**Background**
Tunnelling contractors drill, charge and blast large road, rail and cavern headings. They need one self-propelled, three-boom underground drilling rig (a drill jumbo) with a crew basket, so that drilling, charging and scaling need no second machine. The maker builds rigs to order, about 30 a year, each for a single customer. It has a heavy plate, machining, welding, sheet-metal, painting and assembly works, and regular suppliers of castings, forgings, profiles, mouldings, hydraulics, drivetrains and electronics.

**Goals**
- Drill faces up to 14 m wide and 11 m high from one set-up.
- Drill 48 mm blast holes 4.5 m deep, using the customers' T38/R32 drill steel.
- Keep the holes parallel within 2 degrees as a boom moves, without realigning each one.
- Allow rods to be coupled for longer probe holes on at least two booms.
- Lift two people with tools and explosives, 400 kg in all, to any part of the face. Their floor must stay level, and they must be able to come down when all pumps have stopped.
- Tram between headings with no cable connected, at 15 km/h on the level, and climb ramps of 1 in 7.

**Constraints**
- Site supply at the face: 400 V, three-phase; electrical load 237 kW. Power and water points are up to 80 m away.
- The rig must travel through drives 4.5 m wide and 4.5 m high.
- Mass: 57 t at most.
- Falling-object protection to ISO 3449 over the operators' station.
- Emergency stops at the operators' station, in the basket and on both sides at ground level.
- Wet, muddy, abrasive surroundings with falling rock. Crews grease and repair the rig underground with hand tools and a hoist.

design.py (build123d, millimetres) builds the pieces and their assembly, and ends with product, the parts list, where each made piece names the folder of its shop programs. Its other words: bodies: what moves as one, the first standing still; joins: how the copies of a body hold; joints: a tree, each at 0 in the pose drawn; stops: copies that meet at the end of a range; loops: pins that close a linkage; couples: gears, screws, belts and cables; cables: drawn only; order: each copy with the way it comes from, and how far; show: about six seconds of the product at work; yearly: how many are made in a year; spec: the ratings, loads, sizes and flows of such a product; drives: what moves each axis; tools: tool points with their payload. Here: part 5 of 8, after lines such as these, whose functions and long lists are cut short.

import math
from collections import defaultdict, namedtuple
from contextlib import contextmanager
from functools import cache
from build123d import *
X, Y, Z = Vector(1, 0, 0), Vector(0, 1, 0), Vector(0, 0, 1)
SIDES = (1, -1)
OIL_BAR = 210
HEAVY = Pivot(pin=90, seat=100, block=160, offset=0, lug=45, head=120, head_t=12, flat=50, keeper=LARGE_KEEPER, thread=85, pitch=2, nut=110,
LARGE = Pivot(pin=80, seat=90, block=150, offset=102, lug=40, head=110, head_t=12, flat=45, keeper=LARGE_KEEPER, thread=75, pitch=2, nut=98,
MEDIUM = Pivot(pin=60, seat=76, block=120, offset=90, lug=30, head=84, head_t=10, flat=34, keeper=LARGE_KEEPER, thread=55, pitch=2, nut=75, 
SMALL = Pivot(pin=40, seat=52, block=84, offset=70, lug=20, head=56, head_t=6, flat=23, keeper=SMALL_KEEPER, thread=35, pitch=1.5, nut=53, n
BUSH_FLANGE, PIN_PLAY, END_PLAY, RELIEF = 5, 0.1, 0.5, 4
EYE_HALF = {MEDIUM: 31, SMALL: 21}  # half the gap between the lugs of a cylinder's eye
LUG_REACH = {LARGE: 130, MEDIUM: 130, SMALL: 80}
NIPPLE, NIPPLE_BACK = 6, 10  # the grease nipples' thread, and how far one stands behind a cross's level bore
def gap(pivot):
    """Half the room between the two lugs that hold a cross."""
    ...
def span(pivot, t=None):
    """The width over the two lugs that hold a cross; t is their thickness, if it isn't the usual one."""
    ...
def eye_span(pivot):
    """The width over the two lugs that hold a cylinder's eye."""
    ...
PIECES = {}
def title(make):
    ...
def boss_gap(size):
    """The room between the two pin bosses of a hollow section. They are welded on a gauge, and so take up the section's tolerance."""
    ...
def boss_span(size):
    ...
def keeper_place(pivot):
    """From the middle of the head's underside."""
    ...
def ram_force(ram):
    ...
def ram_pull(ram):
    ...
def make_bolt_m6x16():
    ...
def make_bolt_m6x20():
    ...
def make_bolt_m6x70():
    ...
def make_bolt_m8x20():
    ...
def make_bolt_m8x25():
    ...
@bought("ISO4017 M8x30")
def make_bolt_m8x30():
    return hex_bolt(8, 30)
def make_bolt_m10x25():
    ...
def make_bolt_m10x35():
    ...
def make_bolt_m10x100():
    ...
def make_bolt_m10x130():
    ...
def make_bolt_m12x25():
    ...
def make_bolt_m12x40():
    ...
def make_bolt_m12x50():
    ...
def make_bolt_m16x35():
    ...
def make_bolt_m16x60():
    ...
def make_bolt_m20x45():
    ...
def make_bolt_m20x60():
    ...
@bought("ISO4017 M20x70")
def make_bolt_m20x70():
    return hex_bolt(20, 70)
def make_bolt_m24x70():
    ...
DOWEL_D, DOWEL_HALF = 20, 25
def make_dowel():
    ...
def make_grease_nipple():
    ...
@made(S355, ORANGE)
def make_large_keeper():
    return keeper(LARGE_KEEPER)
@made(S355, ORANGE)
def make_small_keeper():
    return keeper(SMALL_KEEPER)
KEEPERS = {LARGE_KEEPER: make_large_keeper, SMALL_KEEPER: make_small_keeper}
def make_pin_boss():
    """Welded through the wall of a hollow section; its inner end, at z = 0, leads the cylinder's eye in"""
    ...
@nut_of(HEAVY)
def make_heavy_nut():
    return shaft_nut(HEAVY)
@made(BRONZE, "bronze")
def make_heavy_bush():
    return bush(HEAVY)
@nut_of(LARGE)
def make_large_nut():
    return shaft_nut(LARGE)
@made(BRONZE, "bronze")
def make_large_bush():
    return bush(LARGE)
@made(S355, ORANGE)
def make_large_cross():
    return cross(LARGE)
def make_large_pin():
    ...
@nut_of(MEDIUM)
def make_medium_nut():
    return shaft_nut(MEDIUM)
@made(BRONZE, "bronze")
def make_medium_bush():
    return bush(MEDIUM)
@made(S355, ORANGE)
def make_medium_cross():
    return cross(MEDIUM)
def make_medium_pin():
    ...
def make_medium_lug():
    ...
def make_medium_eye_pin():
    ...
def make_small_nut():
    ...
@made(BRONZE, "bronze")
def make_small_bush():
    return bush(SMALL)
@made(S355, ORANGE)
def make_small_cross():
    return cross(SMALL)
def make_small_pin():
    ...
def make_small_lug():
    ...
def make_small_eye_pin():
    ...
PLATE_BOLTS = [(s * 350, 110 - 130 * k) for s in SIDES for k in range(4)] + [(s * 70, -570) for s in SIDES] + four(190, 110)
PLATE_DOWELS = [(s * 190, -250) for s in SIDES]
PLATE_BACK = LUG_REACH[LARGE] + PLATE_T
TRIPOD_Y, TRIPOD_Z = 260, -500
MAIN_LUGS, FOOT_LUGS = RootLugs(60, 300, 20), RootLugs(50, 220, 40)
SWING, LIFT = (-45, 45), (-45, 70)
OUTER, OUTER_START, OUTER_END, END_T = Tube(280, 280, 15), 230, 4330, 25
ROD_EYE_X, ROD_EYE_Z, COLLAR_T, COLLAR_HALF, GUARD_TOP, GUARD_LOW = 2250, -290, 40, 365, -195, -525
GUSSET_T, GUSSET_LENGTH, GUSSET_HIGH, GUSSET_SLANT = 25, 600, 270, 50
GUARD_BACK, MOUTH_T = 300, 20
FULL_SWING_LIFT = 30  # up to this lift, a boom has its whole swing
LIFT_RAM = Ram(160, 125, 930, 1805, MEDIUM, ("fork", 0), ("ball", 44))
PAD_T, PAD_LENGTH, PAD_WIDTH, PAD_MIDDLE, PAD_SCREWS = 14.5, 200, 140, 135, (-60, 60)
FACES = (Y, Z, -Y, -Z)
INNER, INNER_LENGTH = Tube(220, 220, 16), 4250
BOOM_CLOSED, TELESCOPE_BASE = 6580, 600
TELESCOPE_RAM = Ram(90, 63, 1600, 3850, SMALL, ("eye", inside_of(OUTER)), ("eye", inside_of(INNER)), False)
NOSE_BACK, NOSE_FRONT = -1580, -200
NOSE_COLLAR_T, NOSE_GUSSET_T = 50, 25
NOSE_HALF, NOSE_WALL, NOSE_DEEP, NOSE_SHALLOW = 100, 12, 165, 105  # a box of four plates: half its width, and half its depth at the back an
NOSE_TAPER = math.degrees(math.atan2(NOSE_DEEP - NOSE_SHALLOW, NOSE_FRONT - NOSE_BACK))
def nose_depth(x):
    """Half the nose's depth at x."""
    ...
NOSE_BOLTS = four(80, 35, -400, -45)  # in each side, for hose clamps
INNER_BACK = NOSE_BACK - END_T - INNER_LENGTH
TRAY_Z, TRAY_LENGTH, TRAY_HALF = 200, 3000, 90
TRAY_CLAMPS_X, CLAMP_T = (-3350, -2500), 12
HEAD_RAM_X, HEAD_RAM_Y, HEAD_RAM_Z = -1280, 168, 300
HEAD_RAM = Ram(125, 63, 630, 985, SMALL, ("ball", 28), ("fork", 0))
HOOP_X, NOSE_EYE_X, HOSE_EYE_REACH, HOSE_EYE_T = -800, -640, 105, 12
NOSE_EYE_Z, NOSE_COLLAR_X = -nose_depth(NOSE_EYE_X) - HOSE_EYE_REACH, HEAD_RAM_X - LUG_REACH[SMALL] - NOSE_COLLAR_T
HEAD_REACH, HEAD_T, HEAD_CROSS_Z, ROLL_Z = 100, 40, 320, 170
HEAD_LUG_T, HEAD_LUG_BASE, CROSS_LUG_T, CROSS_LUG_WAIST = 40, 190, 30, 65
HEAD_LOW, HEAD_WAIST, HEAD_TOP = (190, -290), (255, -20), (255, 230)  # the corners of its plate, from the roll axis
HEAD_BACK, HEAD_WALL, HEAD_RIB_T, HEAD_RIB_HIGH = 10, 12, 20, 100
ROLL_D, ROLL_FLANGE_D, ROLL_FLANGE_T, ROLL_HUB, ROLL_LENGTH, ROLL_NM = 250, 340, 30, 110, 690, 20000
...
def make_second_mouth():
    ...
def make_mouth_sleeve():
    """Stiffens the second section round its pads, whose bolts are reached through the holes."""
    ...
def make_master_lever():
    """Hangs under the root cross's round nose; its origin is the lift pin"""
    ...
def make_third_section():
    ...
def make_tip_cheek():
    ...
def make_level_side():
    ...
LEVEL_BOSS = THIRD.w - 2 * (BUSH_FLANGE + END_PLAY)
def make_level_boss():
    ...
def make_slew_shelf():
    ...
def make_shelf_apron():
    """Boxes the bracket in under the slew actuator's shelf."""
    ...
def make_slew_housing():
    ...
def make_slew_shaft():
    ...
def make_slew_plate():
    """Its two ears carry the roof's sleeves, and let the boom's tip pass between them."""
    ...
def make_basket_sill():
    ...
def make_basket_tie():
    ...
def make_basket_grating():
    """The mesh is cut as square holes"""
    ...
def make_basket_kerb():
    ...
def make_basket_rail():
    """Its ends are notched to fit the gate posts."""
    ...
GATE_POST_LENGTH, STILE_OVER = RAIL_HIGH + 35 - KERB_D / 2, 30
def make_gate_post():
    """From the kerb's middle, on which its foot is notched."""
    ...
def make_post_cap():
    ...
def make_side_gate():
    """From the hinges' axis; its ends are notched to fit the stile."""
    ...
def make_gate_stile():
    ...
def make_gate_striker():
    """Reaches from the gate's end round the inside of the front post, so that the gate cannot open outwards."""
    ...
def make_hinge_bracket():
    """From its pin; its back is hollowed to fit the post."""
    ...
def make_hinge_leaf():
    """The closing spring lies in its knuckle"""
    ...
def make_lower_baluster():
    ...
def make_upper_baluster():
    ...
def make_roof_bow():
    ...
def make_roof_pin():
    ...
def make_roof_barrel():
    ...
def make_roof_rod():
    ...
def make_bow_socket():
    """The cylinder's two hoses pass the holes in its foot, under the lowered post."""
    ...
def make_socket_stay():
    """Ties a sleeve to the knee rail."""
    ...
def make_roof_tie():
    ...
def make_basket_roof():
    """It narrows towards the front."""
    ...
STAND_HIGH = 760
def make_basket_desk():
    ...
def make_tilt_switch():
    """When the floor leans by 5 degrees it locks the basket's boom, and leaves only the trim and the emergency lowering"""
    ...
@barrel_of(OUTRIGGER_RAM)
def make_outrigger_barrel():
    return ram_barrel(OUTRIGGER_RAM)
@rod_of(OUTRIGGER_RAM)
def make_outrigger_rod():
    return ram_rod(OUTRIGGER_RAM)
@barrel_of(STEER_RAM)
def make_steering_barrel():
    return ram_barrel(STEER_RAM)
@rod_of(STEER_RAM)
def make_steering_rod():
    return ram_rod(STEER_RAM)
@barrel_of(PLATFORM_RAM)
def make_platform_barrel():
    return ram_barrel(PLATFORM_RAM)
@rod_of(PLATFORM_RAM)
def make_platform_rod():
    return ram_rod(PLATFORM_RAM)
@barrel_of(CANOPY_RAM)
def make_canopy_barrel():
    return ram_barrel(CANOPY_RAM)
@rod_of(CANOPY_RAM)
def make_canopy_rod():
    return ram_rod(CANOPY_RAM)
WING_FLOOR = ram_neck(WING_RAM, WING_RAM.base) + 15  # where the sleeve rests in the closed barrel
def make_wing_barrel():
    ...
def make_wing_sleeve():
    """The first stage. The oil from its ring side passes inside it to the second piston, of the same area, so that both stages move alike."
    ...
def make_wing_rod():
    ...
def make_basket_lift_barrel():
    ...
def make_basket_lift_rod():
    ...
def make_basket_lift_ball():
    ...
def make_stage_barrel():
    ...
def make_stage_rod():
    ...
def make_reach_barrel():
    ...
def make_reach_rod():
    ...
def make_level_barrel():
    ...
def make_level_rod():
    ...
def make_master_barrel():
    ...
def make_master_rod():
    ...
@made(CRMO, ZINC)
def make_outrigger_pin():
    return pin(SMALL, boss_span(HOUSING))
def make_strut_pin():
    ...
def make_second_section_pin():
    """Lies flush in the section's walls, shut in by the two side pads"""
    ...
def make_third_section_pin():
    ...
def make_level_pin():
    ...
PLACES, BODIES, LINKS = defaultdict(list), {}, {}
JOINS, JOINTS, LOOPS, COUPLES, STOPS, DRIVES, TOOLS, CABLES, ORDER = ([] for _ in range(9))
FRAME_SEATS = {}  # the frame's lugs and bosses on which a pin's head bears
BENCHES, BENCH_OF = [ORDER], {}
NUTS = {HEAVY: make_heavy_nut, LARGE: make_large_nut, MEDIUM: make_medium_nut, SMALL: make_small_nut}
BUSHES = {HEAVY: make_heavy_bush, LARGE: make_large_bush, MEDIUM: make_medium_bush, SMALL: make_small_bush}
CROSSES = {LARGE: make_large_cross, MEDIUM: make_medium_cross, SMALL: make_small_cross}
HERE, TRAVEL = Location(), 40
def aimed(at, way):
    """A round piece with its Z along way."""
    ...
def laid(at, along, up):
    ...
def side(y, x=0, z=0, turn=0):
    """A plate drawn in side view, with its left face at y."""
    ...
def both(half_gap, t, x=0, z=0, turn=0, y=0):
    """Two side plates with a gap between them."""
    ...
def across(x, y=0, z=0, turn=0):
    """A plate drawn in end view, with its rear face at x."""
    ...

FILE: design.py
class Link:
    """A body that moves as one, with the axes in which its pieces are placed."""

    def __init__(self, name, frame):
        self.name, self.frame, self.plane = name, frame, Plane(frame)
        BODIES.setdefault(name, [])

    def at(self, point=(0, 0, 0)):
        return self.plane.from_local_coords(Vector(point))

    def along(self, way):
        return self.at(way) - self.at()

    def shifted(self, place):
        return Link(self.name, self.frame * place)

    def hold(self, make, place=HERE):
        name = title(make)
        PLACES[name].append(self.frame * place)
        BODIES[self.name].append(f"{name}-{len(PLACES[name])}")
        return BODIES[self.name][-1]

    def step(self, copies, way, travel=TRAVEL):
        BENCHES[-1].append({"put": list(copies), "from": list(self.along(way).normalized()), "travel": travel})
        BENCH_OF.update({copy: (BENCHES[-1], BENCHES[-1][-1]) for copy in copies})

    def reached(self, move, steps=1):
        """The last steps' pieces come round a corner: this move leads on from where their straight way begins."""
        for step in BENCHES[-1][-steps:]:
            step["path"] = [list(Vector(step.pop("from")) * step.pop("travel")), list(self.along(move))]

    def put(self, make, places=HERE, way=Z, to=(), by="weld", travel=TRAVEL):
        """Brings copies in from a side, and joins each to the copies named."""
        many = isinstance(places, list)
        copies = [self.hold(make, place) for place in (places if many else [places])]
        self.step(copies, way, travel)
        JOINS.extend([copy, other, by] for copy in copies for other in ([to] if isinstance(to, str) else to))
        return copies if many else copies[0]

    def bolts(self, make, points, way):
        self.put(make, [aimed(point, way) for point in points], way, travel=int(PIECES[title(make)]["bought"].partition("x")[2]) + 1)

    def pin(self, make, pivot, grip, seat, middle=(0, 0, 0), way=Y, flat=X, spare=0):
        """A pin from one side, its nut from the other. seat is the lug under its head, which gets its keeper in the welding shop; a bought fork, None, comes with one.
        A pin also serves a grip that is shorter by up to its relief, over which the nut then runs: spare."""
        head, thread = laid(Vector(middle) + way * (grip / 2), flat, way), pivot.nut_t + 2 * pivot.pitch + 1 + spare
        if seat:
            self.put(KEEPERS[pivot.keeper], head * keeper_place(pivot), way, seat)
            bench, welded = BENCH_OF[seat]
            bench.insert(bench.index(welded) + 1, BENCHES[-1].pop())
        self.put(make, head, way, travel=grip + thread)
        self.put(NUTS[pivot], aimed(Vector(middle) - way * (grip / 2), -way), -way, travel=thread)

    def pin_bosses(self, size, tube, middle):
        return [self.put(make_pin_boss, aimed(Vector(middle) + Y * (s * boss_gap(size) / 2), Y * s), Y * s, tube) for s in SIDES]

    def bushes(self, pivot, host, length, middle=(0, 0, 0), way=Y):
        for s in SIDES:
            self.put(BUSHES[pivot], aimed(Vector(middle) + way * (s * length / 2), way * s), way * s, host, "press", pivot.bush + 5)

    def nipple(self, at, way):
        self.put(make_grease_nipple, aimed(at, way), way, travel=8)

    def joint(self, name, kind, frame, at, axis, limits, value, body=None, **more):
        link = LINKS[body or name] = Link(body or name, frame)
        JOINTS.append({"name": name, "type": kind, "on": self.name, "moves": link.name, "at": list(at), "axis": list(axis), **more})
        if limits:
            JOINTS[-1]["range"] = [round(end - value, 3) for end in limits]
        return link

    def hinge(self, name, at, axis, angle=0, limits=None, body=None, **more):
        frame = self.frame * Pos(Vector(at)) * Location((0, 0, 0), axis, angle)
        return self.joint(name, "hinge", frame, self.at(at), self.along(axis), limits, angle, body, **more)

    def slide(self, name, at, axis, out, limits, body=None, **more):
        frame = self.frame * Pos(Vector(at) + axis * out)
        return self.joint(name, "slide", frame, frame.position, self.along(axis), limits, out, body, **more)

    @contextmanager
    def group(self, name, way, travel=200):
        """What is put inside it is built on a stand of its own, and then brought in as one."""
        BENCHES.append([])
        yield
        ORDER.append({"group": name, "steps": BENCHES.pop()})
        self.step(["@" + name], way, travel)


def drive(joint, by, rated, speed, relief=250 / OIL_BAR, **more):
    """Rated at 210 bar; the relief valves open at 250, unless a function has its own. A hinge is rated on one typical lever of its cylinders"""
    DRIVES.append({"joint": joint, "by": list(by), "rated": round(rated), "peak": round(rated * relief), "speed": speed, "brake": True, **more})


def stroke_ends(joint, pair):
    limits = next(j["range"] for j in JOINTS if j["name"] == joint)
    STOPS.extend({"joint": joint, "at": end, "between": list(pair)} for end in limits)


def swung_ram(name, ram, makes, base, start, end, finish, axis, ball=False, rod_first=False):
    """A cylinder that is hinged on one link and closes a loop on another; returns its barrel and rod."""
    a, b, pivot = base.at(start), end.at(finish), base.along(axis)
    length, way = (b - a).length, (b - a).normalized() * (-1 if rod_first else 1)
    frames = [laid(point, way, way.cross(pivot)) for point in (a, b)]
    parts = ("rod", "barrel") if rod_first else ("barrel", "rod")
    first = base.joint(f"{name} pivot", "hinge", frames[0], a, pivot, None, 0, f"{name} {parts[0]}")
    second = first.joint(f"{name} stroke", "slide", frames[1], b, (b - a).normalized(), (0, ram.stroke), length - ram.closed, f"{name} {parts[1]}")
    LOOPS.append({"between": [second.name, end.name], "at": list(b), "axis": list(pivot), **({"type": "ball"} if ball else {})})
    barrel, rod = (second, first) if rod_first else (first, second)
    return [barrel.hold(makes[0]), rod.hold(makes[1])]


def straight_ram(joint, ram, makes, base, start, end, finish, speed):
    """A cylinder in line with the slide that it drives; start and finish are the places of its two ends."""
    pair = [base.hold(makes[0], start), end.hold(makes[1], finish)]
    stroke_ends(joint, pair)
    drive(joint, pair, ram_force(ram), speed)
    return pair


def universal(link, pivot, way, lever=False):
    """A cross with its four bushes and two nipples, brought in between two lugs; the basket's carries the levelling's lever."""
    half = pivot.block / 2
    with link.group(link.name, way):
        host = link.put(CROSSES[pivot], side(half))
        if lever:
            link.put(make_master_lever, both(EYE_HALF[SMALL], SMALL.lug, pivot.offset), -Z, host)
        link.bushes(pivot, host, pivot.block, way=Z)
        link.bushes(pivot, host, pivot.block, (pivot.offset, 0, 0))
        link.nipple((0, -half, 0), -Y)
        link.nipple((pivot.offset - NIPPLE_BACK, 0, half), Z)


def lug_pair(link, make, pivot, host, place, way, t=None):
    """The upper and the lower lug for a cross at place."""
    return link.put(make, [place * Pos(0, 0, z) for z in (gap(pivot), -gap(pivot) - (t or pivot.lug))], way, host)


def root_lugs(root, makes, pivot, size, host, place):
    """Two lugs on the boom plate, and the web between them; returns the upper one."""
    lugs = lug_pair(root, makes[0], pivot, host, place, X, size.t)
    root.put(makes[1], place * across(-LUG_REACH[pivot]), X, [host, *lugs], travel=LUG_REACH[pivot] + pivot.block)
    return lugs[0]


def first_moved(joint, by):
    """A tripod's two axes share its cylinders' strokes: one has its whole range once the other has moved by so much."""
    return {"after": {joint: by}} if by else {}


def heading(link, start, target):
    """The angle about the link's Z from its point start to a point of the product."""
    way = link.plane.to_local_coords(target) - Vector(start)
    return math.degrees(math.atan2(way.Y, way.X))


def tail_pads(link, size, tail):
    for out in FACES:
        face = Vector(tail + PAD_MIDDLE, 0, 0) + out * (size.w / 2)
        link.put(make_tail_pad, laid(face, X, out), out)
        link.bolts(make_pad_screw, [face + X * x + out * (PAD_T - SUNK_DEPTH) for x in PAD_SCREWS], out)


def mouth_pads(link, size, mouth):
    for out in FACES:
        face = Vector(mouth - PAD_MIDDLE, 0, 0) + out * (size.w / 2)
        link.put(make_mouth_pad, laid(face - out * size.wall, X, -out), X, travel=PAD_MIDDLE + PAD_LENGTH)
        if out == Z:
            link.reached(Y * size.w)
        link.bolts(make_bolt_m8x25 if size.wall > 10 else make_bolt_m8x20, [face + X * x for x in PAD_SCREWS], out)
        if out.Z and size is not SECOND:
            link.reached(Y * size.w)


def guide_pads(tube, host, size, stations, faces=FACES):
    """Round pads inside an outer tube; each station is (x, the way along the tube by which its pads come)."""
    for x, run in stations:
        for out in faces:
            tube.put(make_guide_pad, aimed(X * x + out * (size.w / 2 - size.wall), -out), -out, host, "press", PEG_LENGTH + 2)
            tube.reached(X * run)


def mount(link, make, unit, z, approach=None, bolt=make_bolt_m12x25):
    """A footed unit with its four bolts."""
    copy = link.put(make, Pos(*unit[:2], z))
    if approach:
        link.reached(approach)
    link.bolts(bolt, [(x, y, z + FOOT_T) for x, y in feet(unit)], Z)
    return copy


def lamp(link, place):
    seat = link.shifted(place)
    seat.put(make_work_lamp)
    seat.bolts(make_bolt_m6x16, [(x, y, 8) for x, y in LAMP_BOLTS], Z)


def stop_button(link, place):
    seat = link.shifted(place)
    seat.put(make_stop_button)
    seat.bolts(make_bolt_m6x70, [(x, y, 62) for x, y in STOP_BOLTS], Z)


# ---------------------------------------------------------------- the four booms' roots
@contextmanager
def tripod(name, root, swing, lift, limits, ram, makes, eye_x, tube_make, collar_make, size):
    """The boom plate with its three crosses, and the outer tube with its two cylinders; the caller completes the tube on its stand."""
    main = root.hinge(f"{name} swing", (0, 0, 0), Z, swing, SWING, f"{name} root cross", **first_moved(f"{name} lift", min(0, FULL_SWING_LIFT - lift)))
    boom = main.hinge(f"{name} lift", (LARGE.offset, 0, 0), -Y, lift, limits, f"{name} boom", **first_moved(f"{name} swing", -swing))
    eyes = {s: (eye_x, s * TRIPOD_Y, ROD_EYE_Z) for s in SIDES}
    feet_at = {s: (0, s * TRIPOD_Y, TRIPOD_Z) for s in SIDES}
    crosses = {s: root.hinge(f"{name} {HANDS[s]} lift cross", feet_at[s], Z, heading(root, feet_at[s], boom.at(eyes[s]))) for s in SIDES}
    with root.group(f"{name} boom plate", X):
        host = root.put(make_boom_plate, across(-PLATE_BACK))
        root.put(make_dowel, [aimed((-PLATE_BACK - DOWEL_HALF, y, z), X) for y, z in PLATE_DOWELS], -X, host, "press", DOWEL_HALF + 5)
        top = root_lugs(root, (make_large_lug, make_main_web), LARGE, MAIN_LUGS, host, HERE)
        for s in SIDES:
            seat = root_lugs(root, (make_foot_lug, make_foot_web), MEDIUM, FOOT_LUGS, host, Pos(feet_at[s]))
            universal(crosses[s], MEDIUM, X)
            root.pin(make_foot_pin, MEDIUM, span(MEDIUM, FOOT_LUGS.t), seat, feet_at[s], Z, -X)
    root.bolts(make_bolt_m24x70, [(-LUG_REACH[LARGE], y, z) for y, z in PLATE_BOLTS], X)
    universal(main, LARGE, X, lever=name == "basket")
    root.pin(make_swing_pin, LARGE, span(LARGE, MAIN_LUGS.t), top, way=Z, flat=-X)
    with main.group(f"{name} boom", Z + X * 0.15, 400):
        tube = boom.put(tube_make, Pos(OUTER_START, 0, 0))
        end = boom.put(make_root_end_plate, across(OUTER_START - END_T), -X, tube)
        cheeks = boom.put(make_root_cheek, both(gap(LARGE), LARGE.lug), -X, end)
        face, lugs = eye_x + LUG_REACH[MEDIUM], {}
        ring = boom.put(collar_make, across(face), X, tube)
        for s in SIDES:
            lugs[s] = boom.put(make_medium_lug, both(EYE_HALF[MEDIUM], MEDIUM.lug, eye_x, ROD_EYE_Z, 180, s * TRIPOD_Y), -X, ring)
            out, corner = (Y * s).rotate(Axis.X, -s * GUSSET_SLANT), Vector(face + COLLAR_T, s * (size.w / 2 - 2 * size.wall), 2 * size.wall - size.h / 2)
            boom.put(make_collar_gusset, laid(corner + out * (2 * size.wall), X, X.cross(out)) * Pos(0, 0, -GUSSET_T / 2), out, [ring, tube])
        if name != "basket":
            boom.put(make_rod_guard, across(eye_x), -Z, ring)
        yield boom, tube
        pairs = {}
        for s in SIDES:
            pairs[s] = swung_ram(f"{name} {HANDS[s]} lift cylinder", ram, makes, crosses[s], (MEDIUM.offset, 0, 0), boom, eyes[s], Y, ball=True)
            boom.step([*pairs[s], boom.hold(makes[2], Pos(eyes[s]))], -X)
            boom.pin(make_medium_eye_pin, MEDIUM, eye_span(MEDIUM), lugs[s][s < 0], eyes[s], Y * s)
            boom.reached(Z * 30)
    boom.pin(make_large_pin, LARGE, span(LARGE), cheeks[0])
    for s in SIDES:
        LINKS[f"{name} {HANDS[s]} lift cylinder barrel"].pin(make_medium_pin, MEDIUM, span(MEDIUM), None)
        crosses[s].reached((40 if name == "basket" else 0, 0, -120), steps=2)
    drive(f"{name} lift", pairs[1], 2 * ram_force(ram) * 0.49, 5, **{"with": f"{name} swing"})
    drive(f"{name} swing", pairs[-1], (2 - (ram.rod / ram.bore) ** 2) * ram_force(ram) * TRIPOD_Y / 1000, 6, **{"with": f"{name} lift"})


HANDS = {1: "left", -1: "right"}
Pose = namedtuple("Pose", "swing lift telescope tilt head_swing roll dump extension feed grippers")


def drill_boom(name, root, hand, pose):
    """hand is the side of the roll axis on which the feed hangs."""
    with tripod(name, root, pose.swing, pose.lift, LIFT, LIFT_RAM, (make_lift_barrel, make_lift_rod, make_lift_ball), ROD_EYE_X, make_outer_boom, make_boom_collar, OUTER) as (boom, tube):
        boom.put(make_mouth_collar, across(OUTER_END - MOUTH_T - 10), X, tube)
        outer_bosses = boom.pin_bosses(OUTER, tube, (TELESCOPE_BASE, 0, 0))
    inner = boom.slide(f"{name} telescope", (BOOM_CLOSED, 0, 0), X, pose.telescope, (0, TELESCOPE_RAM.stroke), f"{name} inner boom")
    neck = inner.hinge(f"{name} head tilt", (0, 0, 0), -Y, pose.tilt, (-LIFT[1], -LIFT[0]), f"{name} head cross", **first_moved(f"{name} head swing", -pose.head_swing))
    head = neck.hinge(f"{name} head swing", (MEDIUM.offset, 0, 0), Z, pose.head_swing, SWING, f"{name} head")
    bases = {s: (HEAD_RAM_X, s * HEAD_RAM_Y, HEAD_RAM_Z) for s in SIDES}
    tops = {s: (HEAD_REACH - LUG_REACH[SMALL], s * HEAD_RAM_Y, HEAD_CROSS_Z) for s in SIDES}
    crosses = {s: head.hinge(f"{name} {HANDS[s]} head cross", tops[s], Z, heading(head, tops[s], inner.at(bases[s]))) for s in SIDES}
    with inner.group(f"{name} inner boom", X, OUTER_END):
        nose = [inner.put(make_nose_side, side(NOSE_HALF))]
        flanges = inner.put(make_nose_flange, [Rot(turn, 0, 0) * Pos(NOSE_BACK, 0, NOSE_DEEP) * Rot(0, NOSE_TAPER, 0) * Pos(0, 0, -NOSE_WALL) for turn in (0, 180)], -Y, nose)
        nose.append(inner.put(make_nose_side, side(NOSE_WALL - NOSE_HALF), -Y, flanges))
        ring = inner.put(make_nose_collar, across(NOSE_COLLAR_X), Z, nose, travel=300)
        lugs = {s: inner.put(make_small_lug, both(EYE_HALF[SMALL], SMALL.lug, HEAD_RAM_X, HEAD_RAM_Z, 0, s * HEAD_RAM_Y), X, ring) for s in SIDES}
        inner.put(make_nose_gusset, both(NOSE_HALF - NOSE_GUSSET_T, NOSE_GUSSET_T), Z, [ring, flanges[0]])
        front = inner.put(make_nose_front_plate, across(NOSE_FRONT), X, nose)
        cheeks = inner.put(make_nose_cheek, both(gap(MEDIUM), MEDIUM.lug), X, front)
        back = inner.put(make_nose_back_plate, across(NOSE_BACK - END_T), -X, nose)
        tube, eye = inner.put(make_inner_boom, Pos(INNER_BACK, 0, 0), -X, back), TELESCOPE_BASE + TELESCOPE_RAM.closed - BOOM_CLOSED
        bosses = inner.pin_bosses(INNER, tube, (eye, 0, 0))
        tray = inner.put(make_hose_tray, across(NOSE_BACK, 0, TRAY_Z), Z, back)
        inner.put(make_tray_clamp, [across(x, 0, TRAY_Z) for x in TRAY_CLAMPS_X], Z, tray)
        inner.put(make_guard_hoop, Pos(HOOP_X, 0, 0), Z, nose, travel=100)
        inner.put(make_hose_eye, Pos(NOSE_EYE_X, 0, -nose_depth(NOSE_EYE_X)) * Rot(0, -NOSE_TAPER, 0) * across(0, 0, -HOSE_EYE_REACH, -90), -Z, flanges[1])
        for s in SIDES:
            inner.bolts(make_bolt_m12x25, [(x, s * NOSE_HALF, z) for x, z in NOSE_BOLTS], Y * s)
        tail_pads(inner, INNER, INNER_BACK)
        inner.step(straight_ram(f"{name} telescope", TELESCOPE_RAM, (make_telescope_barrel, make_telescope_rod), boom, Pos(TELESCOPE_BASE, 0, 0), inner, Pos(eye, 0, 0), 200), -X, OUTER_END)
        inner.pin(make_inner_boom_pin, SMALL, boss_span(INNER), bosses[0], (eye, 0, 0))
    boom.pin(make_outer_boom_pin, SMALL, boss_span(OUTER), outer_bosses[0], (TELESCOPE_BASE, 0, 0))
    mouth_pads(boom, OUTER, OUTER_END)
    pairs = {}
    for s in SIDES:
        pairs[s] = swung_ram(f"{name} {HANDS[s]} head cylinder", HEAD_RAM, (make_head_barrel, make_head_rod), crosses[s], (SMALL.offset, 0, 0), inner, bases[s], -Y, ball=True, rod_first=True)
        inner.step([*pairs[s], inner.hold(make_head_ball, Pos(bases[s]))], X, 500)
        inner.pin(make_small_eye_pin, SMALL, eye_span(SMALL), lugs[s][s < 0], bases[s], Y * s, -X)
        inner.reached(Z * 150)
        universal(crosses[s], SMALL, -X)
        LINKS[f"{name} {HANDS[s]} head cylinder rod"].pin(make_small_pin, SMALL, span(SMALL), None, flat=-X)
        inner.reached(Z * 120, steps=2)
    with neck.group(f"{name} head", X):
        host = head.put(make_head_plate, across(HEAD_REACH, 0, ROLL_Z))
        middle = lug_pair(head, make_head_lug, MEDIUM, host, Rot(0, 0, 180), -X, HEAD_LUG_T)
        lugs = lug_pair(head, make_head_cross_lug, SMALL, host, Pos(HEAD_REACH - LUG_REACH[SMALL], 0, HEAD_CROSS_Z) * Rot(0, 0, 90), -X, CROSS_LUG_T)
        for y, z in ((245, 205), (-245, 205), (170, -275), (-170, -275)):
            out = Vector(0, y, z)
            head.put(make_head_rib, laid(Vector(HEAD_REACH + HEAD_T, 0, ROLL_Z) + out.normalized() * (ROLL_FLANGE_D / 2 + 5), out, out.cross(X)) * Pos(0, 0, -HEAD_RIB_T / 2), X, host)
        head.put(make_head_skirt, across(0, 0, ROLL_Z), -Z, host, travel=300)
        head.put(make_head_cheek, both(HEAD_TOP[0] - HEAD_WALL, HEAD_WALL, 0, ROLL_Z), -X, host)
        head.put(make_head_lid, Pos(0, 0, ROLL_Z + HEAD_TOP[1]), Z, host)
        universal(neck.shifted(Pos(MEDIUM.offset, 0, 0) * Rot(0, 0, 180)), MEDIUM, X)
        head.pin(make_level_pin, MEDIUM, span(MEDIUM, HEAD_LUG_T), middle[1], way=-Z, spare=RELIEF)
        head.reached(-X * 300)
    inner.pin(make_medium_pin, MEDIUM, span(MEDIUM), cheeks[0], flat=-X)
    for s in SIDES:
        head.pin(make_strut_pin, SMALL, span(SMALL, CROSS_LUG_T), lugs[0], tops[s], Z, spare=RELIEF)
        head.reached(-X * 150)
    drive(f"{name} head tilt", pairs[1], 1.4 * ram_force(HEAD_RAM) * HEAD_CROSS_Z / 1000, 5, **{"with": f"{name} head swing"})
    drive(f"{name} head swing", pairs[-1], 1.7 * ram_force(HEAD_RAM) * HEAD_RAM_Y / 1000, 6, **{"with": f"{name} head tilt"})
    # roll actuator and wrist
    face = HEAD_REACH + HEAD_T
    wrist = head.hinge(f"{name} roll", (face, 0, ROLL_Z), X, pose.roll, (-180, 180), f"{name} wrist")
    actuator = [head.hold(make_roll_shaft, Pos(face, 0, ROLL_Z)), wrist.hold(make_roll_housing)]
    head.step(actuator, X)
    head.bolts(make_bolt_m16x60, [(face + ROLL_FLANGE_T, y, ROLL_Z + z) for y, z in ROLL_BOLTS], X)
    drive(f"{name} roll", actuator, ROLL_NM, 12)
    head.put(make_hose_shield, laid((face + 3 - 3 * hand, 0, ROLL_Z), Y * hand, X * hand), X)
    head.bolts(make_bolt_m10x25, [(face + 6, hand * y, ROLL_Z + z) for y, z in SHIELD_BOLTS], X)
    lever_y, tube_y = hand * (FEED_OFFSET - DUMP_Y), hand * (CROSS_LENGTH / 2 - CROSS_BACK)
    with wrist.group(f"{name} wrist", X):
        shell = wrist.put(make_wrist_shell, across(0))
        back = wrist.put(make_wrist_back_yoke, across(ROLL_LENGTH), -X, shell)
        front = wrist.put(make_wrist_front_yoke, across(CROSS_X + CROSS_D / 2), X, shell)
        tube = wrist.put(make_cross_tube, laid((CROSS_X, -hand * CROSS_BACK, CROSS_Z), Z, Y * hand), Z, [shell, back, front], travel=CROSS_D)
        levers = wrist.put(make_dump_lever, both(EYE_HALF[SMALL], SMALL.lug, CROSS_X, CROSS_Z, 0, lever_y), Y * hand, tube)
        nose_x = CROSS_X + CROSS_D / 2 + YOKE_FRONT_T
        hanger = wrist.put(make_hose_hanger, side(7.5, nose_x), X, front)
        wrist.put(make_hose_eye, across(nose_x + HANGER[0], 0, HANGER[1], -90), -Z, hanger)
        wrist.bushes(LARGE, tube, CROSS_LENGTH, (CROSS_X, tube_y, CROSS_Z))
        wrist.nipple((CROSS_X, tube_y, CROSS_Z + CROSS_D / 2), Z)
    wrist.bolts(make_bolt_m16x60, [(ROLL_LENGTH + YOKE_T, y, z) for y, z in WRIST_BOLTS], X)
    # feed holder
    holder = wrist.hinge(f"{name} dump", (CROSS_X, hand * FEED_OFFSET, CROSS_Z), -Y, pose.dump, DUMP, f"{name} holder")
    beam = holder.slide(f"{name} extension", (-SHAFT_ON_BEAM, 0, BEAM_Z), X, pose.extension, (0, EXTEND_RAM.stroke), f"{name} feed")
    stub_start = hand * (STUB_LENGTH - DUMP_Y + STUB_EYE / 2)
    with holder.group(f"{name} holder", Y * hand):
        tube = holder.put(make_holder_tube, Pos(HOLDER_BACK, 0, HOLDER_Z))
        ears = holder.put(make_holder_ear, both(HOLDER.w / 2, EAR_T), -Z, tube)
        hub = holder.put(make_holder_boss, aimed((0, -HOLDER_BOSS / 2, 0), Y), Y, ears)
        ears = holder.put(make_stub_ear, both(HOLDER.w / 2, EAR_T), -Z, tube)
        stub = holder.put(make_dump_stub, aimed((DUMP_EYE[0], stub_start, DUMP_EYE[1]), Y * -hand), Y * -hand, ears)
        holder.put(make_holder_table, [Pos(x, 0, HOLDER_Z + HOLDER.h / 2) for x in TABLES_X], Z, tube)
        bosses = holder.pin_bosses(HOLDER, tube, (EXTEND_BASE, 0, HOLDER_Z))
    holder.pin(make_cross_shaft, LARGE, SHAFT_GRIP, hub, (0, hand * (HOLDER_BOSS - SHAFT_GRIP) / 2, 0), Y * hand, -Z)
    cap = holder.shifted(aimed((0, hand * (HOLDER_BOSS / 2 - SHAFT_GRIP - SHAFT_END), 0), Y * -hand))
    cap.put(make_shaft_cap)
    cap.bolts(make_bolt_m10x25, [(0, 0, SHAFT_CAP_T)], Z)
    base, eye = (CROSS_X + DUMP_BASE[0], lever_y, CROSS_Z + DUMP_BASE[1]), (DUMP_EYE[0], -hand * DUMP_Y, DUMP_EYE[1])
    pair = swung_ram(f"{name} dump cylinder", DUMP_RAM, (make_dump_barrel, make_dump_rod), wrist, base, holder, eye, Y)
    LINKS[f"{name} dump cylinder barrel"].step(pair, -Z)
    wrist.pin(make_small_eye_pin, SMALL, eye_span(SMALL), levers[hand > 0], base, Y * -hand)
    holder.pin(make_stub_pin, SMALL, STUB_LENGTH + STUB_EYE, stub, (DUMP_EYE[0], stub_start - hand * (STUB_LENGTH + STUB_EYE) / 2, DUMP_EYE[1]), Y * hand)
    drive(f"{name} dump", pair, ram_pull(DUMP_RAM) * DUMP_LEAST_LEVER / 1000, 8)
    turn = Rot(0, 0, 180)
    pair = [holder.hold(make_extension_barrel, Pos(EXTEND_BASE, 0, HOLDER_Z) * turn), beam.hold(make_extension_rod, Pos(0, 0, EXTEND_Z) * turn)]
    holder.step(pair, -X, HOLDER_FRONT)
    holder.pin(make_holder_pin, SMALL, boss_span(HOLDER), bosses[hand < 0], (EXTEND_BASE, 0, HOLDER_Z), Y * hand)
    holder.reached(-X * 60 - Z * 60)
    stroke_ends(f"{name} extension", pair)
    relieved = min(EXTEND_PUSH_BAR, EXTEND_PULL_BAR * (1 - (EXTEND_RAM.rod / EXTEND_RAM.bore) ** 2))
    drive(f"{name} extension", pair, ram_force(EXTEND_RAM) * relieved / OIL_BAR, 200, relief=1)
    with beam.group(f"{name} feed", Z):
        drum, drill = feed(name, beam, hand, pose.feed, pose.grippers)
    under = holder.shifted(Pos(0, 0, BEAM_Z + RAILS_Z[0]) * Rot(180, 0, 0))
    shoes(under, TABLES_X, slid={hand: 210 if hand > 0 else 260, -hand: 560})
    bolt_shoes(under, TABLES_X, SHOE_HIGH + TABLE_T)
    beam.bolts(make_bolt_m20x60, [(-REAR_T, 0, EXTEND_Z)], -X)
    return boom, inner, head, wrist, holder, beam, drum, drill


def shoes(link, stations, slid=None):
    """Liners and shoes on both guide ways; slid is how far each side's go along the beam."""
    for s in SIDES:
        places = [Pos(x, 0, 0) * Rot(0, 0, 90 - 90 * s) for x in stations]
        for make in (make_shoe_liner, make_shoe):
            link.put(make, places, X if slid else Y * s, travel=slid[s] if slid else 60)
            if slid:
                link.reached(Y * s * 120)


def bolt_shoes(link, stations, top):
    link.bolts(make_bolt_m10x100, [(x, y, top) for x, y in shoe_bolts(*stations)], Z)


def rod_guide(link, x, way):
    seat = link.shifted(laid((x, 0, ROD_Z), Y, way))
    seat.put(make_guide_bush)
    seat.bolts(make_bolt_m6x20, [(*spot, GUIDE_FLANGE_T) for spot in GUIDE_SCREWS], Z)


def bracket_seat(beam, x, s):
    """A standoff on one side of the beam, and its nut plate in the channel."""
    seat = beam.shifted(Pos(x, 0, 0) * Rot(0, 0, 90 - 90 * s))
    seat.put(make_nut_plate, side(CHANNEL_Y), -Y, travel=CHANNEL_Y - NUT_PLATE_T / 2)
    seat.reached(Z * CRADLE_Z)
    seat.put(make_bracket_standoff, HERE, Y)
    return seat


def bolt_bracket(seat):
    seat.bolts(make_bolt_m10x130, [(x, STANDOFF_Y + BRACKET_T, z) for x, z in SIDE_BOLTS], Y)


def manifold(seat):
    seat.put(make_side_bracket, side(STANDOFF_Y + BRACKET_T), Y)
    bolt_bracket(seat)
    seat.put(make_hose_manifold, Pos(0, STANDOFF_Y + BRACKET_T, 0), Y)
    seat.bolts(make_bolt_m12x25, [(x, STANDOFF_Y, z) for x, z in BLOCK_BOLTS], -Y)
    seat.reached(Z * 200)


def rod_gripper(name, seat, swing):
    arm = seat.hinge(name, (0, GRIPPER_Y, GRIPPER_Z), X, swing, (0, GRIPPER_SWING))
    jaw = arm.slide(f"{name} jaw", (JAW_X, 0, JAW_FLOOR), Z, 0, (0, JAW_STROKE))
    unit = [seat.hold(make_rod_gripper), arm.hold(make_gripper_arm), jaw.hold(make_gripper_jaw)]
    seat.step(unit, Y)
    bolt_bracket(seat)
    stroke_ends(jaw.name, unit[1:])
    drive(name, unit[:2], GRIPPER_NM, 60)
    drive(jaw.name, unit[1:], OIL_BAR / 10 * math.pi / 4 * JAW_BORE ** 2, 30)

def wheel_on_axle(cradle, wheel, makes, size, shoulder, way):
    """The wheel lies on the side way of the cradle, and the axle's nut on the other."""
    wheel.put(makes[0], way=way)
    cradle.put(makes[1], laid(shoulder, X, way), way, travel=size.length + AXLE_END + 1)
    cradle.put(make_small_nut, aimed(Vector(shoulder) - way * CRADLE_T, -way), -way, travel=AXLE_END - CRADLE_T + 1)


def sheave(name, cradle, x, y):
    wheel = cradle.hinge(name, (x, y, ROPE_Z - SHEAVE_T / 2), Z)
    wheel_on_axle(cradle, wheel, (make_rope_sheave, make_sheave_pin), SHEAVE_AXLE, (x, y, CRADLE_Z), -Z)
    cradle.nipple((x, y, CRADLE_Z + AXLE_END), Z)


def feed(name, beam, hand, advance, swings):
    """swings are the angles of its rod grippers, if it has any; the drill waits until they are parked."""
    grippers = [(f"{name} {end} gripper", x, swing) for end, x, swing in zip(("rear", "front"), GRIPPERS_X, swings)]
    parked = {"after": {gripper: -swing for gripper, _, swing in grippers if swing}} if any(swings) else {}
    drill = beam.slide(f"{name} feed", (0, 0, 0), X, advance, (0, DRILL_TRAVEL), f"{name} drill", **parked)
    half = beam.slide(f"{name} feed cylinder", (0, 0, 0), X, advance / 2, (0, DRILL_TRAVEL / 2), f"{name} drum cradle")
    lengths = [beam.put(make_feed_beam)]
    beam.put(make_splice_bar, Pos(BEAM_JOINT, 0, KEEL_Z + KEEL_T), X, travel=SPLICE_HALF + 10)
    beam.bolts(make_splice_screw, [(BEAM_JOINT - x, y, KEEL_Z) for x, y in SPLICE_SCREWS], -Z)
    lengths.append(beam.put(make_feed_beam_nose, Pos(BEAM_LENGTH, 0, 0) * Rot(0, 0, 180), X, travel=SPLICE_HALF + 10))
    beam.bolts(make_splice_screw, [(BEAM_JOINT + x, y, KEEL_Z) for x, y in SPLICE_SCREWS], -Z)
    for s in SIDES:
        beam.put(make_guide_strip, [across(END_PLAY, s * RAIL_Y, z, 90 - 90 * s) for z in RAILS_Z], Y * s, lengths, "snap")
    manifold(bracket_seat(beam, MANIFOLD_X, -hand))
    for gripper, x, swing in grippers:
        rod_gripper(gripper, bracket_seat(beam, x, hand), swing)
    pair = [beam.hold(make_feed_rod, Pos(0, 0, FEED_RAM_Z)), half.hold(make_feed_barrel, Pos(0, 0, FEED_RAM_Z))]
    beam.step(pair, -X, GUIDE_SHOE_X)
    beam.put(make_feed_rear_plate, across(-REAR_T), -X)
    beam.bolts(make_bolt_m12x50, [(-REAR_T, y, z) for y, z in END_BOLTS], -X)
    beam.bolts(make_bolt_m20x60, [(-REAR_T, 0, FEED_RAM_Z)], -X)
    with beam.group(f"{name} nose plate", X):
        beam.put(make_apron_nose_plate if grippers else make_feed_nose_plate, across(BEAM_LENGTH))
        if grippers:
            beam.put(make_guide_lever, across(BEAM_LENGTH - LEVER_T), -X)
            beam.bolts(make_bolt_m12x40, [(BEAM_LENGTH - LEVER_T, y, z) for y, z in LEVER_BOLTS], -X)
        rod_guide(beam, BEAM_LENGTH, -X)
        beam.put(make_nose_pad, Pos(BEAM_LENGTH + NOSE_T, 0, BUFFER_Z), X)
        beam.bolts(make_bolt_m16x60, [(BEAM_LENGTH, y, BUFFER_Z + z) for y, z in BUFFER_BOLTS], -X)
    beam.bolts(make_bolt_m12x40, [(BEAM_LENGTH + NOSE_T, y, z) for y, z in END_BOLTS], X)
    for x, s in ((-REAR_T, 1), (BEAM_LENGTH + NOSE_T, -1)):
        anchor = beam.shifted(aimed((x, s * ROPE_Y, ROPE_Z), -X * s))
        anchor.put(make_rope_tensioner, way=-Z, travel=STUD_IN)
        beam.reached(Z * 100)
        anchor.put(make_rope_nut, travel=STUD_OUT + ROPE_NUT_T)
    # the two cradles that travel with the cylinder, at half the drill's speed
    top = CRADLE_Z + CRADLE_T
    drum = half.hinge(f"{name} hose drum", (DRUM_X, 0, top + END_PLAY), Z)
    with half.group(f"{name} drum cradle", Z):
        back = half.put(make_drum_cradle, Pos(0, 0, CRADLE_Z))
        sheave(f"{name} return sheave", half, RETURN_SHEAVE_X, -SHEAVE_Y)
        wheel_on_axle(half, drum, (make_hose_drum, make_drum_pin), DRUM_AXLE, (DRUM_X, 0, top), Z)
    with half.group(f"{name} guide cradle", Z):
        host = half.put(make_guide_cradle, Pos(0, 0, CRADLE_Z))
        half.put(make_guide_post, across(GUIDE_X, 0, ROD_Z), Z, host)
        rod_guide(half, GUIDE_X + GUIDE_T, X)
        sheave(f"{name} pull sheave", half, GUIDE_SHEAVE_X, SHEAVE_Y)
    half.bolts(make_bolt_m12x40, [(x, y, top) for middle in SADDLES_X for x, y in saddle_bolts(middle)], Z)
    shoes(half.shifted(Pos(0, 0, RAILS_Z[1])), (DRUM_SHOE_X, GUIDE_SHOE_X))
    bolt_shoes(half, (DRUM_SHOE_X, GUIDE_SHOE_X), top)
    shoes(drill.shifted(Pos(0, 0, RAILS_Z[1])), DRILL_SHOES_X)
    with drill.group(f"{name} drill cradle", Z):
        sledge = drill.put(make_drill_cradle, Pos(0, 0, CRADLE_Z))
        for x, y in ROPE_ENDS:
            drill.put(make_rope_end, Pos(x, y, CRADLE_Z), -Z)
            drill.bolts(make_bolt_m10x35, [(x + dx, y + dy, top) for dx, dy in ROPE_END_BOLTS], Z)
    bolt_shoes(drill, DRILL_SHOES_X, top)
    stroke_ends(f"{name} feed cylinder", pair)
    COUPLES.append({"follows": f"{name} feed cylinder", "drive": f"{name} feed", "ratio": 0.5, "cable": True})
    STOPS.extend({"joint": f"{name} feed", "at": end - advance, "between": [sledge, other]} for end, other in ((0, back), (DRILL_TRAVEL, host)))
    drive(f"{name} feed", pair, 20000, 500, relief=1.09)
    # the rock drill and its steel
    axis = (DRILL_X, 0, ROD_Z)
    steel = drill.hinge(f"{name} rotation", axis, X, body=f"{name} drill steel")
    motor = drill.hinge(f"{name} rotation motor", (DRILL_X, MOTOR_Y, ROD_Z), X)
    unit = [drill.hold(make_drill_housing, Pos(axis)), motor.hold(make_drill_pinion), steel.hold(make_drill_shank), drill.hold(make_impact_piston, Pos(axis))]
    drill.step(unit, Z)
    drill.bolts(make_bolt_m16x35, [(x, y, top + 18) for x, y in DRILL_BOLTS], Z)
    COUPLES.append({"follows": f"{name} rotation motor", "drive": f"{name} rotation", "ratio": -DRILL_RATIO, "between": unit[1:3], "unit": True})
    drive(f"{name} rotation", unit[:2], 700, 1440, brake=False)
    start = SHANK_END - DRILL_X
    steel.put(make_coupling, Pos(start - COUPLING_HALF, 0, 0), X, travel=COUPLING_HALF + 5)
    steel.put(make_drill_rod, Pos(start, 0, 0), X, travel=ROD_LENGTH)
    bit = steel.put(make_drill_bit, Pos(start + ROD_LENGTH - BIT_THREAD, 0, 0), X, travel=BIT_THREAD + 5)
    TOOLS.append({"on": bit, "at": list(steel.at((start + ROD_LENGTH + 45, 0, 0))), "payload_kg": 50})
    return half, drill


def basket_gate(seat, posts):
    """seat lies on the rear post, with its X towards the front one."""
    gate = seat.hinge("basket gate", (HINGE_OUT, 0, 0), -Z, 0, (0, SIDE_GATE_OPENS))
    joint = JOINTS[-1]
    with gate.group("basket gate", Z, RAIL_HIGH - KNEE_HIGH + 100):
        stile = gate.put(make_gate_stile, laid((STILE_OUT, 0, KNEE_HIGH - STILE_OVER), Z, X))
        hoop = gate.put(make_side_gate, HERE, X, stile)
        striker = gate.put(make_gate_striker, Pos(SIDE_GATE_END, 0, STRIKER_Z), -Y, hoop)
        for z in HINGES_Z:
            joint["holds_by"] = unit = [seat.hold(make_hinge_bracket, Pos(HINGE_OUT, 0, z)), gate.hold(make_hinge_leaf, Pos(0, 0, z))]
            gate.step(unit, -X)
            JOINS.extend([[unit[0], posts[0], "weld"], [unit[1], stile, "weld"]])
    STOPS.extend({"joint": gate.name, "at": end, "between": pair} for end, pair in ((0, [striker, posts[1]]), (SIDE_GATE_OPENS, unit)))
    for x, post in zip((0, GATE_SPAN), posts):
        seat.put(make_post_cap, Pos(x, 0, KERB_D / 2 + GATE_POST_LENGTH), Z, post)


def basket_roof(deck):
    """The roof is welded on a stand and gets its cylinders there; then its posts drop into their sleeves."""
    roof = deck.slide("basket roof", (0, 0, -ROOF_STROKE), Z, ROOF_STROKE, (0, ROOF_STROKE))
    posts, slope = [Vector(ROOF_POST_X, s * ROOF_POST_Y) for s in SIDES], X.rotate(Axis.Y, -ROOF_SLOPE)
    with roof.group("basket roof", Z, SOCKET_TOP - SOCKET_LOW + 20):
        bows = [roof.put(make_roof_bow, Pos(posts[0]))]
        tie = roof.put(make_roof_tie, laid(posts[1] + on_roof(ROOF_TIE_AT), Y, slope), -Y, bows)
        bows.append(roof.put(make_roof_bow, Pos(posts[1]), -Y, tie))
        roof.put(make_basket_roof, side(0, ROOF_POST_X), Z, bows)
        for post, bow in zip(posts, bows):
            roof.put(make_tube_disc, aimed(post + on_roof(ROOF_REACH), slope), slope, bow)
            pair = [deck.hold(make_roof_barrel, laid(post + Z * SOCKET_LOW, Z, -X)), roof.hold(make_roof_rod, laid(post + Z * ROOF_PIN_Z, Z, -X))]
            roof.step(pair, -Z, ROOF_PIN_Z - ROOF_POST_LOW + 20)
            roof.put(make_roof_pin, aimed(post + Z * ROOF_PIN_Z, Y), Y, bow, "press", ROOF_PIN_LENGTH)
    deck.bolts(make_bolt_m20x45, [post - Z * BASKET_FLOOR for post in posts], -Z)
    stroke_ends(roof.name, pair)
    drive(roof.name, pair, 2 * ram_force(ROOF_RAM) * ROOF_BAR / OIL_BAR, 100, relief=1)


def basket_boom(root, swing, lift, second_out, third_out, slew):
    makes = (make_basket_lift_barrel, make_basket_lift_rod, make_basket_lift_ball)
    with tripod("basket", root, swing, lift, BASKET_LIFT, BASKET_RAM, makes, BASKET_EYE_X, make_first_section, make_basket_collar, FIRST) as (first, tube):
        first.put(make_first_mouth, across(FIRST_END - MOUTH_T - 10), X, tube)
        master_lugs, stage_lugs = [first.put(make_small_lug, both(EYE_HALF[SMALL], SMALL.lug, x, STAGE_Z, -90), -Z, tube) for x in (MASTER_EYE[0], STAGE_BASE)]
    root_cross = LINKS["basket root cross"]
    base, eye = (LARGE.offset + MASTER_BASE[0], 0, MASTER_BASE[1]), (MASTER_EYE[0], 0, MASTER_EYE[1])
    first.step(swung_ram("basket master cylinder", MASTER_RAM, (make_master_barrel, make_master_rod), root_cross, base, first, eye, Y), -Z, 100)
    for link, seat, spot in ((root_cross, "Master lever-1", base), (first, master_lugs[0], eye)):
        link.pin(make_small_eye_pin, SMALL, eye_span(SMALL), seat, spot, flat=Z)
    second = first.slide("basket first stage", (SECOND_CLOSED, 0, 0), X, second_out, (0, STAGE_RAM.stroke), "basket second section")
    third = second.slide("basket second stage", (THIRD_CLOSED, 0, 0), X, third_out, (0, REACH_RAM.stroke), "basket third section")
    with second.group("basket second section", X, SECOND_LENGTH):
        tube = second.put(make_second_section, Pos(-SECOND_LENGTH, 0, 0))
        mouth = second.put(make_second_mouth, across(-MOUTH_T), X, tube)
        second.put(make_mouth_sleeve, Pos(-MOUTH_T - SLEEVE_LENGTH, 0, 0), -X, mouth, travel=SECOND_LENGTH)
        second.put(make_hose_eye, across(-MOUTH_T - HOSE_EYE_T - 260, -SECOND.w / 2 - HOSE_EYE_REACH, 0, 180), -Y, tube)
        with third.group("basket third section", X, THIRD_LENGTH):
            tube = third.put(make_third_section, Pos(TIP - THIRD_LENGTH, 0, 0))
            cheeks = third.put(make_tip_cheek, both(THIRD.w / 2, 20), X, tube)
            level_lugs = third.put(make_small_lug, both(EYE_HALF[SMALL], SMALL.lug, *LEVEL_BASE, -90), -Z, tube)
            bosses = third.pin_bosses(THIRD, tube, (REACH_EYE, 0, 0))
            back = Rot(0, 0, 180)
            third.step(straight_ram("basket second stage", REACH_RAM, (make_reach_barrel, make_reach_rod), third, Pos(REACH_EYE, 0, 0) * back, second, Pos(REACH_BASE, 0, 0) * back, 200), -X, THIRD_LENGTH)
            third.pin(make_third_section_pin, SMALL, boss_span(THIRD), bosses[0], (REACH_EYE, 0, 0))
            tail_pads(third, THIRD, TIP - THIRD_LENGTH)
        second.put(make_second_section_pin, aimed((REACH_BASE, 0, 0), Y), Y, travel=SECOND.w)
        tail_pads(second, SECOND, -SECOND_LENGTH)
        mouth_pads(second, SECOND, 0)
    mouth_pads(first, FIRST, FIRST_END)
    base, eye = (STAGE_BASE, 0, STAGE_Z), (STAGE_EYE, 0, STAGE_Z)
    first.step(straight_ram("basket first stage", STAGE_RAM, (make_stage_barrel, make_stage_rod), first, Pos(base), second, Pos(eye), 200), -Z, 150)
    first.pin(make_small_eye_pin, SMALL, eye_span(SMALL), stage_lugs[0], base, flat=Z)
    second.bolts(make_bolt_m20x45, [(0, 0, STAGE_Z)], X)
    bracket = third.hinge("basket level", (0, 0, 0), -Y, -lift, [-end for end in reversed(BASKET_LIFT)], "basket bracket")
    with bracket.group("basket bracket", X):
        boss_copy = bracket.put(make_level_boss, laid((0, -LEVEL_BOSS / 2, 0), Z, Y))
        sides = [bracket.put(make_level_side, place, Y * s, boss_copy) for place, s in zip(both(EYE_HALF[SMALL], SMALL.lug), SIDES)]
        shelf_copy = bracket.put(make_slew_shelf, Pos(SLEW_X, 0, SHELF_Z), Z, sides)
        bracket.put(make_shelf_apron, HERE, X, shelf_copy)
        bracket.bushes(MEDIUM, boss_copy, LEVEL_BOSS)
        bracket.nipple((0, 0, LEVEL_BOSS_D / 2), Z)
    third.pin(make_level_pin, MEDIUM, THIRD.w + 40, cheeks[0], flat=-X)
    base, eye = (LEVEL_BASE[0], 0, LEVEL_BASE[1]), (LEVEL_EYE[0], 0, LEVEL_EYE[1])
    pair = swung_ram("basket level cylinder", LEVEL_RAM, (make_level_barrel, make_level_rod), third, base, bracket, eye, Y)
    third.step(pair, -Z)
    third.pin(make_small_eye_pin, SMALL, eye_span(SMALL), level_lugs[0], base, flat=Z)
    bracket.pin(make_small_eye_pin, SMALL, eye_span(SMALL), sides[0], eye)
    # the two hoses from the master cylinder tie the floor to the lift
    COUPLES.append({"follows": "basket level", "drive": "basket lift", "ratio": -1, "cable": True})
    shelf = SHELF_Z + SHELF_T
    basket = bracket.hinge("basket slew", (SLEW_X, 0, shelf + SLEW_HIGH), Z, slew, SLEW, "basket")
    actuator = [bracket.hold(make_slew_housing, Pos(SLEW_X, 0, shelf)), basket.hold(make_slew_shaft, Pos(0, 0, -SLEW_HIGH))]
    bracket.step(actuator, Z)
    bracket.bolts(make_bolt_m16x60, [(SLEW_X + x, y, shelf + 30) for x, y in SLEW_BOLTS], Z)
    drive("basket slew", actuator, 3000, 10)
    with basket.group("basket", Z):
        host = basket.put(make_slew_plate)
        sills = basket.put(make_basket_sill, [Pos(BASKET_BACK + 30, s * SILL_Y, SLEW_PLATE_T + SILL.h / 2) for s in SIDES], Z, host)
        basket.put(make_basket_tie, [laid((x, SILL.w / 2 - SILL_Y, GRATING_Z - 30), Y, Z) for x in TIES_X], Z, sills)
        floor = basket.put(make_basket_grating, Pos(0, 0, GRATING_Z), Z, sills)
        deck = basket.shifted(Pos(0, 0, BASKET_FLOOR))
        below = deck.put(make_basket_kerb, Pos(0, 0, KERB_D / 2), Z, floor)
        gate_posts = deck.put(make_gate_post, [laid(on_side(x) + Z * (KERB_D / 2), Z, X.rotate(Axis.Z, SIDE_SLANT)) for x in GATE_POSTS_X], Z, below)
        spots = [(Vector(x, s * y), Y) for x, y in ((BASKET_FRONT - RAIL_INSET, 330), (BASKET_BACK + RAIL_INSET, 500)) for s in SIDES]
        spots += [(on_side(x, -1), X.rotate(Axis.Z, -SIDE_SLANT)) for x in (150, GATE_POSTS_X[1])]
        rails = []
        for make, start, level_z in ((make_lower_baluster, KERB_D / 2, KNEE_HIGH), (make_upper_baluster, KNEE_HIGH, RAIL_HIGH)):
            posts = deck.put(make, [laid(spot + Z * start, Z, way) for spot, way in spots], Z, below)
            rails.append(below := deck.put(make_basket_rail, Pos(0, 0, level_z), Z, posts + gate_posts, travel=RAIL_HIGH - level_z + 60))
        basket_gate(deck.shifted(Pos(on_side(GATE_POSTS_X[0])) * Rot(0, 0, SIDE_SLANT)), gate_posts)
        deck.put(make_basket_desk, across(0), Z, floor)
        for s in SIDES:
            stay = deck.put(make_socket_stay, Pos(ROOF_POST_X, s * ROOF_POST_Y, KNEE_HIGH + HAND_D / 2), Z, rails[0])
            deck.put(make_bow_socket, laid((ROOF_POST_X, s * ROOF_POST_Y, SOCKET_LOW), Z, Y * -s), Z, [host, stay], travel=KNEE_HIGH + 150)
        basket_roof(deck)
    basket.bolts(make_bolt_m16x60, [(x, y, SLEW_PLATE_T) for x, y in SLEW_TOP_BOLTS], Z)
    basket.reached(X * 300)
    mount(deck, make_lever_valve, BASKET_VALVE, STAND_HIGH, bolt=make_bolt_m6x20)
    deck.reached(Z * 60)
    stop_button(deck, Pos(*BASKET_STOP, STAND_HIGH))
    tilt = deck.shifted(Pos(*TILT_SWITCH, STAND_HIGH))
    tilt.put(make_tilt_switch)
    tilt.bolts(make_bolt_m6x16, [(x, y, 8) for x, y in STOP_BOLTS], Z)
    TOOLS.append({"on": floor, "at": list(deck.at((700, 0, 0))), "payload_kg": 400})
    return first, second, third, deck


def wing(frame, s, angle):
    """Arm and link make a parallelogram that keeps the riser upright; returns the arm and the boom's root."""
    name, base = f"{HANDS[s]} wing", frame.shifted(Pos(WING_X, 0, 0) * Rot(0, 0, 90 * s))
    pivot, offset, tip = Vector(WING_PIVOT[0], 0, WING_PIVOT[1]), Vector(LINK_OFFSET[0], 0, LINK_OFFSET[1]), (WING_LENGTH, 0, 0)
    arm = base.hinge(name, pivot, -Y, angle, WING, f"{name} arm")
    link = base.hinge(f"{name} link", pivot + offset, -Y, angle)
    riser = arm.hinge(f"{name} riser", tip, -Y, -angle)
    LOOPS.append({"between": [link.name, riser.name], "at": list(link.at(tip)), "axis": list(base.along(Y))})
    grip, length = 2 * (WING_GAP + CHEEK_T), 2 * ARM_HALF + 20
    for member, make, webs_z, spot in ((arm, make_arm_side, [ARM_R - SKIN_T], pivot), (link, make_link_side, [LINK_WAIST - SKIN_T, -LINK_WAIST], pivot + offset)):
        with member.group(member.name, X):
            sides = [member.put(make, both(ARM_HALF - ARM_T, ARM_T)[0])]
            webs = member.put(make_arm_back, [Pos(0, 0, z) for z in webs_z], -Y, sides)
            if member is arm:
                belly, slope = arm.put(make_arm_belly, side(0), -Y, [*sides, *webs]), X.rotate(Axis.Y, -BELLY_SLOPE)
                spots = [on_belly(along, SKIN_T / 2) for along in (ARM_LUG_AT - ARM_LUG_BASE / 2, ARM_LUG_AT + ARM_LUG_BASE / 2 - SKIN_T)]
                tip_rib = arm.put(make_arm_rib, across(ARM_TIP_RIB_X, 0, ARM_R - SKIN_T - ARM_RIB_HIGH), -Y, [*webs, *sides])
                webs += [belly, tip_rib, *arm.put(make_arm_rib, [laid((x, 0, z), Y, slope) for x, z in spots], -Y, [belly, *sides])]
                lugs = arm.put(make_arm_lug, both(EYE_HALF[MEDIUM], MEDIUM.lug, *WING_EYE, BELLY_SLOPE - 90), -Z, belly)
            sides.append(member.put(make, both(ARM_HALF - ARM_T, ARM_T)[1], -Y, webs))
            ends = {0: -X, WING_LENGTH: Z}  # the way in which each boss's nipple looks
            bosses = member.put(make_arm_boss, [laid((x, -length / 2, 0), out, Y) for x, out in ends.items()], Y, sides)
            for host, (x, out) in zip(bosses, ends.items()):
                member.bushes(HEAVY, host, length, (x, 0, 0))
                member.nipple(X * x + out * (WING_BOSS_D / 2), out)
        base.pin(make_wing_pin, HEAVY, grip, FRAME_SEATS["console"], spot, Y * s, -X)
    start, eye = (WING_RAM_BASE[0], 0, WING_RAM_BASE[1]), (WING_EYE[0], 0, WING_EYE[1])
    pair = swung_ram(f"{name} cylinder", WING_RAM, (make_wing_barrel, make_wing_rod), base, start, arm, eye, -Y, rod_first=True)
    half = ((arm.at(eye) - base.at(start)).length - WING_RAM.closed) / 2
    stage = LINKS[f"{name} cylinder barrel"].slide(f"{name} cylinder sleeve", (WING_FLOOR, 0, 0), X, half, (0, WING_STAGE)).hold(make_wing_sleeve)
    COUPLES.append({"follows": f"{name} cylinder sleeve", "drive": f"{name} cylinder stroke", "ratio": 0.5, "between": [stage, pair[1]], "unit": True})
    base.step([*pair, stage], X - Z / 3, 200)
    base.reached(Y * -s * 400)
    base.pin(make_medium_eye_pin, MEDIUM, eye_span(MEDIUM), FRAME_SEATS[name], start, Y * -s, -X)
    arm.pin(make_medium_eye_pin, MEDIUM, eye_span(MEDIUM), lugs[s > 0], eye, Y * -s, Z)
    drive(name, pair, ram_force(WING_RAM) / 2 * WING_LEVER / 1000, 3)
    with riser.group(riser.name, Z):
        skin = riser.put(make_riser_skin, side(0))
        front, back = [riser.put(make, both(WING_GAP, CHEEK_T)[k < 0], Y * k, skin) for make, k in ((make_riser_front, -s), (make_riser_back, s))]
        web = riser.put(make_riser_web, side(0), -X, [front, back])
        slant, web_face = X.rotate(Axis.Y, -WING[0]) * -1, RISER_WEB_X - RISER_WEB.t / 2
        under = slant.cross(Y)
        riser.put(make_riser_gusset, laid((web_face, -s * WING_GAP, RISER_GUSSET_Z), -X, Z * -s), -X, [front, web])
        riser.put(make_riser_brace, laid(Vector(web_face, -s * WING_GAP, RISER_BRACE_Z) + under * (SKIN_T * (s < 0)), slant, under * s), -X, [front, web])
        if s < 0:
            stalk = riser.shifted(laid((STALK_X, WING_GAP + CHEEK_T - SKIN_T, RISER_TOP), -X, Y))
            stalk.put(make_lamp_stalk, HERE, Y, front)
            for y in (-60, 60):
                lamp(stalk, Pos(y, STALK_HIGH + 60, SKIN_T) * Rot(0, 0, 90))
    for spot in ((0, 0, 0), offset):
        riser.pin(make_wing_pin, HEAVY, grip, front, spot, Y * -s)
    return arm, riser.shifted(Pos(RISER_ROOT[0], 0, RISER_ROOT[1]) * Rot(0, 0, -90 * s) * Pos(grip / 2 + PLATE_BACK, 0, 0))
